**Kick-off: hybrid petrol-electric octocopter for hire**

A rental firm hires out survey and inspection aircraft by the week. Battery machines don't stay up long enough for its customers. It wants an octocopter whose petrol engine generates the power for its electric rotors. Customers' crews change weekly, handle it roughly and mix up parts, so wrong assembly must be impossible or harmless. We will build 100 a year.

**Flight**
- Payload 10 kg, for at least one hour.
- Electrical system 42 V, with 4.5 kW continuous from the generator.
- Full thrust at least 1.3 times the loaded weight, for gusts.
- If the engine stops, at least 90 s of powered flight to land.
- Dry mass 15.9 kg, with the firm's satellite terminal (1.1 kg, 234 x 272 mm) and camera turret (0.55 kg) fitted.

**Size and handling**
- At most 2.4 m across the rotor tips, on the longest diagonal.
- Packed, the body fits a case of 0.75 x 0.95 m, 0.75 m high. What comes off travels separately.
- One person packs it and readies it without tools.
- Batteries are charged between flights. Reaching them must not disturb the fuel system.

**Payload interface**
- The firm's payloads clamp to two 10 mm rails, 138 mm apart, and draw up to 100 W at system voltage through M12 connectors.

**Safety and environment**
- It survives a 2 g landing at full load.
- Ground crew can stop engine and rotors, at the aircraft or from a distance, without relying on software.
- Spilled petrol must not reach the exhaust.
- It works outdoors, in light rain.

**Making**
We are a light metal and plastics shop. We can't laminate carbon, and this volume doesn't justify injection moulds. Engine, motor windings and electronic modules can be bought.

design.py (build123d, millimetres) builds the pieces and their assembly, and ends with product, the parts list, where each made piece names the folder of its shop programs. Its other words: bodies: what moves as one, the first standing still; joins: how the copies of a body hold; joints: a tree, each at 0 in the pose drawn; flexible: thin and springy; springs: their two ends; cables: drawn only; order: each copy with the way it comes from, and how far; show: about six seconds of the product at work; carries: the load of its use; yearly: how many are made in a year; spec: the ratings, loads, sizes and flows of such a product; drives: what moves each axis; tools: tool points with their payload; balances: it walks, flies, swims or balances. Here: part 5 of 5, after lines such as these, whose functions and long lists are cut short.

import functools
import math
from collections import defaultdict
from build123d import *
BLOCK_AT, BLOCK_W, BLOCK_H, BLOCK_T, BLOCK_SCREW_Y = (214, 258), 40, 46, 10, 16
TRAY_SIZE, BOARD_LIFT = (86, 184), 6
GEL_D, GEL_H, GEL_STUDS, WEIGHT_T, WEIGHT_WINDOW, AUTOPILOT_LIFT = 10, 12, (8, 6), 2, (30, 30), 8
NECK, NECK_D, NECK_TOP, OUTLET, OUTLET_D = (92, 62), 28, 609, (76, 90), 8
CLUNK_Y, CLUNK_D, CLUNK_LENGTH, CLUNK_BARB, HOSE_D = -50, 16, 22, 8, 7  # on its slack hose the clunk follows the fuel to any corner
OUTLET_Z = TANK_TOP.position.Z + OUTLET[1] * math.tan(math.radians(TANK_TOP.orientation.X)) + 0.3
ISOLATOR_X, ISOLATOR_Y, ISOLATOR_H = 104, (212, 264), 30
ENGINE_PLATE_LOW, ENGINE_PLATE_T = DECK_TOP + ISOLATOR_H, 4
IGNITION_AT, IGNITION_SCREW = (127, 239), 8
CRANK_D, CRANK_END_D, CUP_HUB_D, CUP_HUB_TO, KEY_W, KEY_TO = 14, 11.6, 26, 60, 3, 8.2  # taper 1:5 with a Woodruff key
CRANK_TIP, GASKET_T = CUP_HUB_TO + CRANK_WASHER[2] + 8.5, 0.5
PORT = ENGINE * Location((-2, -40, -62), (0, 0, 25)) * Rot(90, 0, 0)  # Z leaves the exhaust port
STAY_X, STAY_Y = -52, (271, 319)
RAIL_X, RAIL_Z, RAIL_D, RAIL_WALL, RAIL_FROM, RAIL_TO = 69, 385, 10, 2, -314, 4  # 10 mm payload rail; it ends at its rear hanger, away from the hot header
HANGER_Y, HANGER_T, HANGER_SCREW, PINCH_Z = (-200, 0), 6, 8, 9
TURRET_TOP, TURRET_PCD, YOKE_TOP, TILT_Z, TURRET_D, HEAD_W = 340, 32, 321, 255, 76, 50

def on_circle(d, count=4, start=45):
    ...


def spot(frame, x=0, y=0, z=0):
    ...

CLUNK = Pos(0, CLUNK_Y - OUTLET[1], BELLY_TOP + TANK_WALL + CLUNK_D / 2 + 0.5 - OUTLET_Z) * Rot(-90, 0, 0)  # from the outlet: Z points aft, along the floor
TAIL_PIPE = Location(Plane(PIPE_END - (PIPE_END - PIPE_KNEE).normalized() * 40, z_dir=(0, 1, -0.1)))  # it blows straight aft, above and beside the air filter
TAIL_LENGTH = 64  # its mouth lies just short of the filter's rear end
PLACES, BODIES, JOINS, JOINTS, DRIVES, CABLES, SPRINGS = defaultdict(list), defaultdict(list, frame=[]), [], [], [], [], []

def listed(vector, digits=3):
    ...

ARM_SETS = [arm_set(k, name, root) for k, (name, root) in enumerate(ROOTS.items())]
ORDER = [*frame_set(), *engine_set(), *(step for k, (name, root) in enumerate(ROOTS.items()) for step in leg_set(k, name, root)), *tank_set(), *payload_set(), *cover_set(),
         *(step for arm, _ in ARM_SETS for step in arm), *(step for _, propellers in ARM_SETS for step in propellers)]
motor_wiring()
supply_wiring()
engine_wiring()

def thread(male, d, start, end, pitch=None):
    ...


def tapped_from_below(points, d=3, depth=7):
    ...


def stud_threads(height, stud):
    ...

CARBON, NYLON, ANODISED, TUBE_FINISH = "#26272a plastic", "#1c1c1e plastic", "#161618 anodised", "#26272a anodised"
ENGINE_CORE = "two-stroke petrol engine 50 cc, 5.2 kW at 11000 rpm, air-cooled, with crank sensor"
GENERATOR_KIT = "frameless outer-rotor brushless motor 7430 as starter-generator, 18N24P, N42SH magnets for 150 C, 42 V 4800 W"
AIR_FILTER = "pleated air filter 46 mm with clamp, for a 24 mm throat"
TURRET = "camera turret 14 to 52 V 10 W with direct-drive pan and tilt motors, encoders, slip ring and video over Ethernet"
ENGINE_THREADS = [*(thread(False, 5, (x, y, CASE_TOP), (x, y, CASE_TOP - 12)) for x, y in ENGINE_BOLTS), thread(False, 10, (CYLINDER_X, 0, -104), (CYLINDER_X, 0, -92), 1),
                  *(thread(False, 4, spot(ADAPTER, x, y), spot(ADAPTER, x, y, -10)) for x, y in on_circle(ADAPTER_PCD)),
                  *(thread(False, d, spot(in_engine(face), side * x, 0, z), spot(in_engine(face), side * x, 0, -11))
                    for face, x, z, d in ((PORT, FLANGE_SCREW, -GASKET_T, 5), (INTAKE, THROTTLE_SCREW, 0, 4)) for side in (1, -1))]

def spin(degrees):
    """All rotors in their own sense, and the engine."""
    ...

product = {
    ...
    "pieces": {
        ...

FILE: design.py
        "Saddle bush": {"bought": "rubber strain-relief bush 5 mm for a 7 mm hole", "finish": "black rubber", "material": "rubber NBR", "grams": 0.3},
        "Fork bush": {"bought": "rubber cable bush for an 18 mm hole", "finish": "black rubber", "material": "rubber NBR", "grams": 0.8},
        "Phase bush": {"bought": "silicone strain-relief bush 6 mm for an 8 mm hole", "finish": "black rubber", "material": "silicone", "grams": 0.2},
        "Ignition": {"bought": "capacitor-discharge ignition 12 V 8 W in a metal case, with screened spark lead", "finish": ANODISED, "material": "aluminium 6061-T6", "grams": 110,
                     "threads": tapped_from_below([(0, -IGNITION_SCREW), (0, IGNITION_SCREW)])},
        "Engine": {"bought": ENGINE_CORE, "finish": "aluminium", "material": "aluminium A380", "grams": 1400, "threads": ENGINE_THREADS},
        "Fan housing": {"bought": ENGINE_CORE, "finish": NYLON, "material": "PA6-GF30", "grams": 130},
        "Crankshaft": {"bought": ENGINE_CORE, "finish": "steel", "material": "alloy steel 42CrMo4", "grams": 620, "threads": [thread(True, 8, (0, 0, CRANK_TIP), (0, 0, CUP_HUB_TO - 1), 1.25)]},

        "Generator stator": {"bought": GENERATOR_KIT, "finish": "copper", "material": "copper", "grams": 535},
        "Generator magnets": {"bought": GENERATOR_KIT, "finish": "blackened steel", "material": "mild steel S235", "grams": 148},
        "Spark plug": {"bought": "spark plug M10x1 with suppressor resistor", "finish": "nickel", "material": "mild steel S235", "grams": 25, "threads": [thread(True, 10, (0, 0, 0), (0, 0, -11), 1)]},
        "Plug cap": {"bought": "spark plug cap", "finish": "#c0281e rubber", "material": "silicone", "grams": 12},
        "Throttle body": {"bought": "throttle body 16 mm with injector 12 V, servo and air sensor", "finish": ANODISED, "material": "aluminium 6061-T6", "grams": 170},
        "Air filter neck": {"bought": AIR_FILTER, "finish": "black rubber", "material": "rubber NBR", "grams": 15},
        "Air filter": {"bought": AIR_FILTER, "finish": "#8f1d24 fabric", "material": "felt", "grams": 15},
        "Air filter lid": {"bought": AIR_FILTER, "finish": "chrome", "material": "aluminium 6061-T6", "grams": 12},
        "Inlet ring": {"bought": "ORING 18x1.5", "finish": "black rubber", "material": "rubber FKM"},
        "Exhaust gasket": {"bought": "soft copper flange gasket 0.5 mm, for a 17 mm port and M5 at 36 mm", "finish": "copper", "material": "copper", "grams": 4},
        "Exhaust coupler": {"bought": "FKM-lined exhaust sleeve 17 mm, for 19 mm pipe", "finish": "#3f5fc0 rubber", "material": "rubber FKM", "grams": 14},
        "Tuned pipe": {"bought": "tuned exhaust pipe for 50 cc two-strokes", "finish": "black paint", "material": "mild steel S235", "grams": 260, "threads": [thread(False, 4, (STAY_X, STAY_Y[1], ENGINE_PLATE_LOW + ENGINE_PLATE_T), (STAY_X, STAY_Y[1], ENGINE_PLATE_LOW + ENGINE_PLATE_T - 9))]},
        "Exhaust spring": {"bought": "extension spring with hooks, 1 x 7 x 48 free", "finish": "stainless steel", "material": "stainless spring steel 301", "grams": 4, "flexible": True},
        "Isolator": {"bought": "spring isolator 22 x 30, M4", "finish": "stainless steel", "material": "stainless steel 304", "grams": 24, "threads": [thread(False, 4, (0, 0, 0), (0, 0, 9)), thread(False, 4, (0, 0, ISOLATOR_H), (0, 0, ISOLATOR_H - 9))]},
        "Fuel pump": {"bought": "fuel pump 12 V 8 W with 3 bar regulator", "finish": "#e8e4d4 plastic", "material": "PA6-GF30", "grams": 85},
        "Fuel filter": {"bought": "fuel filter with two inlets, 3 mm hose, M5 stud", "finish": "white plastic", "material": "PA6", "grams": 8, "threads": [thread(True, 5, (0, 0, 0), (0, 0, -10))]},
        "Rail cap": {"bought": "rubber end cap for 10 mm tube", "finish": "black rubber", "material": "rubber", "grams": 2},
        "Damper": {"bought": "rubber damping ball 13 mm", "finish": "black rubber", "material": "silicone", "grams": 2},
        "Turret base": {"bought": TURRET, "finish": ANODISED, "material": "aluminium 6061-T6", "grams": 130, "threads": [thread(False, 3, (x, y, TURRET_TOP), (x, y, TURRET_TOP - 10)) for x, y in on_circle(TURRET_PCD)]},
        "Turret yoke": {"bought": TURRET, "finish": "#c3c8d0 paint", "material": "aluminium 6061-T6", "grams": 150},
        "Turret head": {"bought": TURRET, "finish": "#c3c8d0 paint", "material": "aluminium 6061-T6", "grams": 240},
        "Turret lens": {"bought": TURRET, "finish": "chrome", "material": "glass", "grams": 20},
        "Turret windows": {"bought": TURRET, "finish": "black plastic", "material": "glass", "grams": 5},
        "Spacer M3x46": {"bought": "hexagon spacer M3x46", "finish": ANODISED, "material": "aluminium 6061-T6", "grams": 3, "threads": [thread(False, 3, (0, 0, 0), (0, 0, BLOCK_H))]},
        "Stud spacer M3x6": {"bought": "hexagon spacer M3x6, male-female", "finish": "brass", "material": "brass C360", "grams": 1, "threads": stud_threads(BOARD_LIFT, 8)},
        "Stud spacer M3x8": {"bought": "hexagon spacer M3x8, male-female", "finish": "brass", "material": "brass C360", "grams": 1.5, "threads": stud_threads(8, 8)},
        "Stud spacer M3x30": {"bought": "hexagon spacer M3x30, male-female", "finish": ANODISED, "material": "aluminium 6061-T6", "grams": 2, "threads": stud_threads(30, 6)},
        "Spacer M3x8": {"bought": "hexagon spacer M3x8", "finish": "brass", "material": "brass C360", "grams": 1.3, "threads": [thread(False, 3, (0, 0, 0), (0, 0, AUTOPILOT_LIFT))]},
        "Damping post": {"bought": "silicone gel mount 10 x 12 with two M3 studs, 1 N/mm upright and 0.3 N/mm sideways", "finish": "#cfd6d8 rubber", "material": "silicone", "grams": 2.5,
                         "threads": [thread(True, 3, (0, 0, 0), (0, 0, -GEL_STUDS[0])), thread(True, 3, (0, 0, GEL_H), (0, 0, GEL_H + GEL_STUDS[1]))]},
        "Lock nut M3": {"bought": "ISO10511 M3"},
        "Lock nut M5": {"bought": "ISO7040 M5"},
        "Nut M8": {"bought": "ISO4032 M8"},
        "Insert M3": {"bought": "INSERT M3x6"},
        "Crank washer": {"bought": "hardened washer DIN 6340 8.4 x 23 x 4", "finish": "blackened steel", "material": "steel C45", "grams": 11},
        "Dowel 2x16": {"bought": "ISO2338 2x16"},
        "Dowel 3x8": {"bought": "ISO2338 3x8"},
        "Button screw M2.5x4": {"bought": "ISO7380 M2.5x4", "finish": "stainless steel"},
        "Button screw M3x12": {"bought": "ISO7380 M3x12", "finish": "stainless steel"},
        "Button screw M3x16": {"bought": "ISO7380 M3x16", "finish": "stainless steel"},
        "Button screw M3x20": {"bought": "ISO7380 M3x20", "finish": "blackened steel"},
        "Button screw M3x5": {"bought": "ISO7380 M3x5", "finish": "stainless steel"},
        "Button screw M3x8": {"bought": "ISO7380 M3x8", "finish": "stainless steel"},
        "Button screw M4x10": {"bought": "ISO7380 M4x10", "finish": "stainless steel"},
        "Button screw M4x16": {"bought": "ISO7380 M4x16", "finish": "blackened steel"},
        "Button screw M4x6": {"bought": "ISO7380 M4x6", "finish": "blackened steel"},
        "Button screw M4x8": {"bought": "ISO7380 M4x8", "finish": "stainless steel"},
        "Button screw M5x12": {"bought": "ISO7380 M5x12", "finish": "stainless steel"},
        "Cap screw M3x10": {"bought": "ISO4762 M3x10", "finish": "blackened steel"},
        "Cap screw M3x14": {"bought": "ISO4762 M3x14", "finish": "blackened steel"},
        "Cap screw M3x20": {"bought": "ISO4762 M3x20", "finish": "blackened steel"},
        "Cap screw M3x40": {"bought": "ISO4762 M3x40", "finish": "blackened steel"},
        "Cap screw M3x45": {"bought": "ISO4762 M3x45", "finish": "blackened steel"},
        "Cap screw M4x12": {"bought": "ISO4762 M4x12", "finish": "blackened steel"},
        "Cap screw M5x12": {"bought": "ISO4762 M5x12", "finish": "blackened steel"},
        "Cap screw M5x35": {"bought": "ISO4762 M5x35", "finish": "blackened steel"},
        "Countersunk screw M3x12": {"bought": "ISO10642 M3x12", "finish": "stainless steel"},
        "Countersunk screw M3x8": {"bought": "ISO10642 M3x8", "finish": "stainless steel"},
        "Tapping screw 2.9x13": {"bought": "TAPPING 2.9x13", "finish": "stainless steel"},
        "Tapping screw 2.9x16": {"bought": "TAPPING 2.9x16", "finish": "stainless steel"},
        "Tapping screw 2.9x9.5": {"bought": "TAPPING 2.9x9.5", "finish": "stainless steel"},
    },
    "bodies": dict(BODIES),
    "joins": JOINS,
    "joints": JOINTS,
    "springs": SPRINGS,
    "drives": DRIVES,
    # The rated payload hangs on both rails, between their hangers; the damped carrier takes only the turret
    "tools": [{"on": "Rail-1", "at": [0, sum(HANGER_Y) / 2, RAIL_Z], "payload_kg": 10}],
    "carries": [{"on": ["Rail-1", "Rail-2"], "newtons": 100}],
    "balances": True,
    "cables": CABLES,
    "order": ORDER,
    "show": [{"move": {"crank": 720}, "seconds": 0.8}, {"move": {**spin(720), "tilt": 30}, "seconds": 1.2}, {"light": True, "move": {**spin(2160), "pan": 70, "tilt": 75}, "seconds": 1.5, "steady": True},
             {"move": {**spin(3600), "pan": -70, "tilt": 20}, "seconds": 1.5, "steady": True}, {"move": {**spin(4320), "pan": 0, "tilt": 0}, "seconds": 1}],
    "spec": {"grams": 15900, "volts": 42, "watts": 4500,
             "loads": [{"on": "Saddle-2", "newtons": 60, "way": [0, 0, 1]}, {"on": "Leg-1", "newtons": 155, "way": [0, 0, 1], "at": listed(PLACES["Foot"][0].position, 1)}],
             "flows": [{"of": "petrol", "bar": 0.1, "in": listed(spot(Pos(*OUTLET, OUTLET_Z) * CLUNK, 0, 0, 2 - CLUNK_LENGTH), 1), "out": [*OUTLET, round(OUTLET_Z + 4)], "bore": 2.5},
                       {"of": "exhaust gas", "bar": 0.2, "in": listed(spot(PORT, 0, 0, 2)), "out": listed(spot(TAIL_PIPE, 0, 0, TAIL_LENGTH - 3)), "bore": 12}]},
}
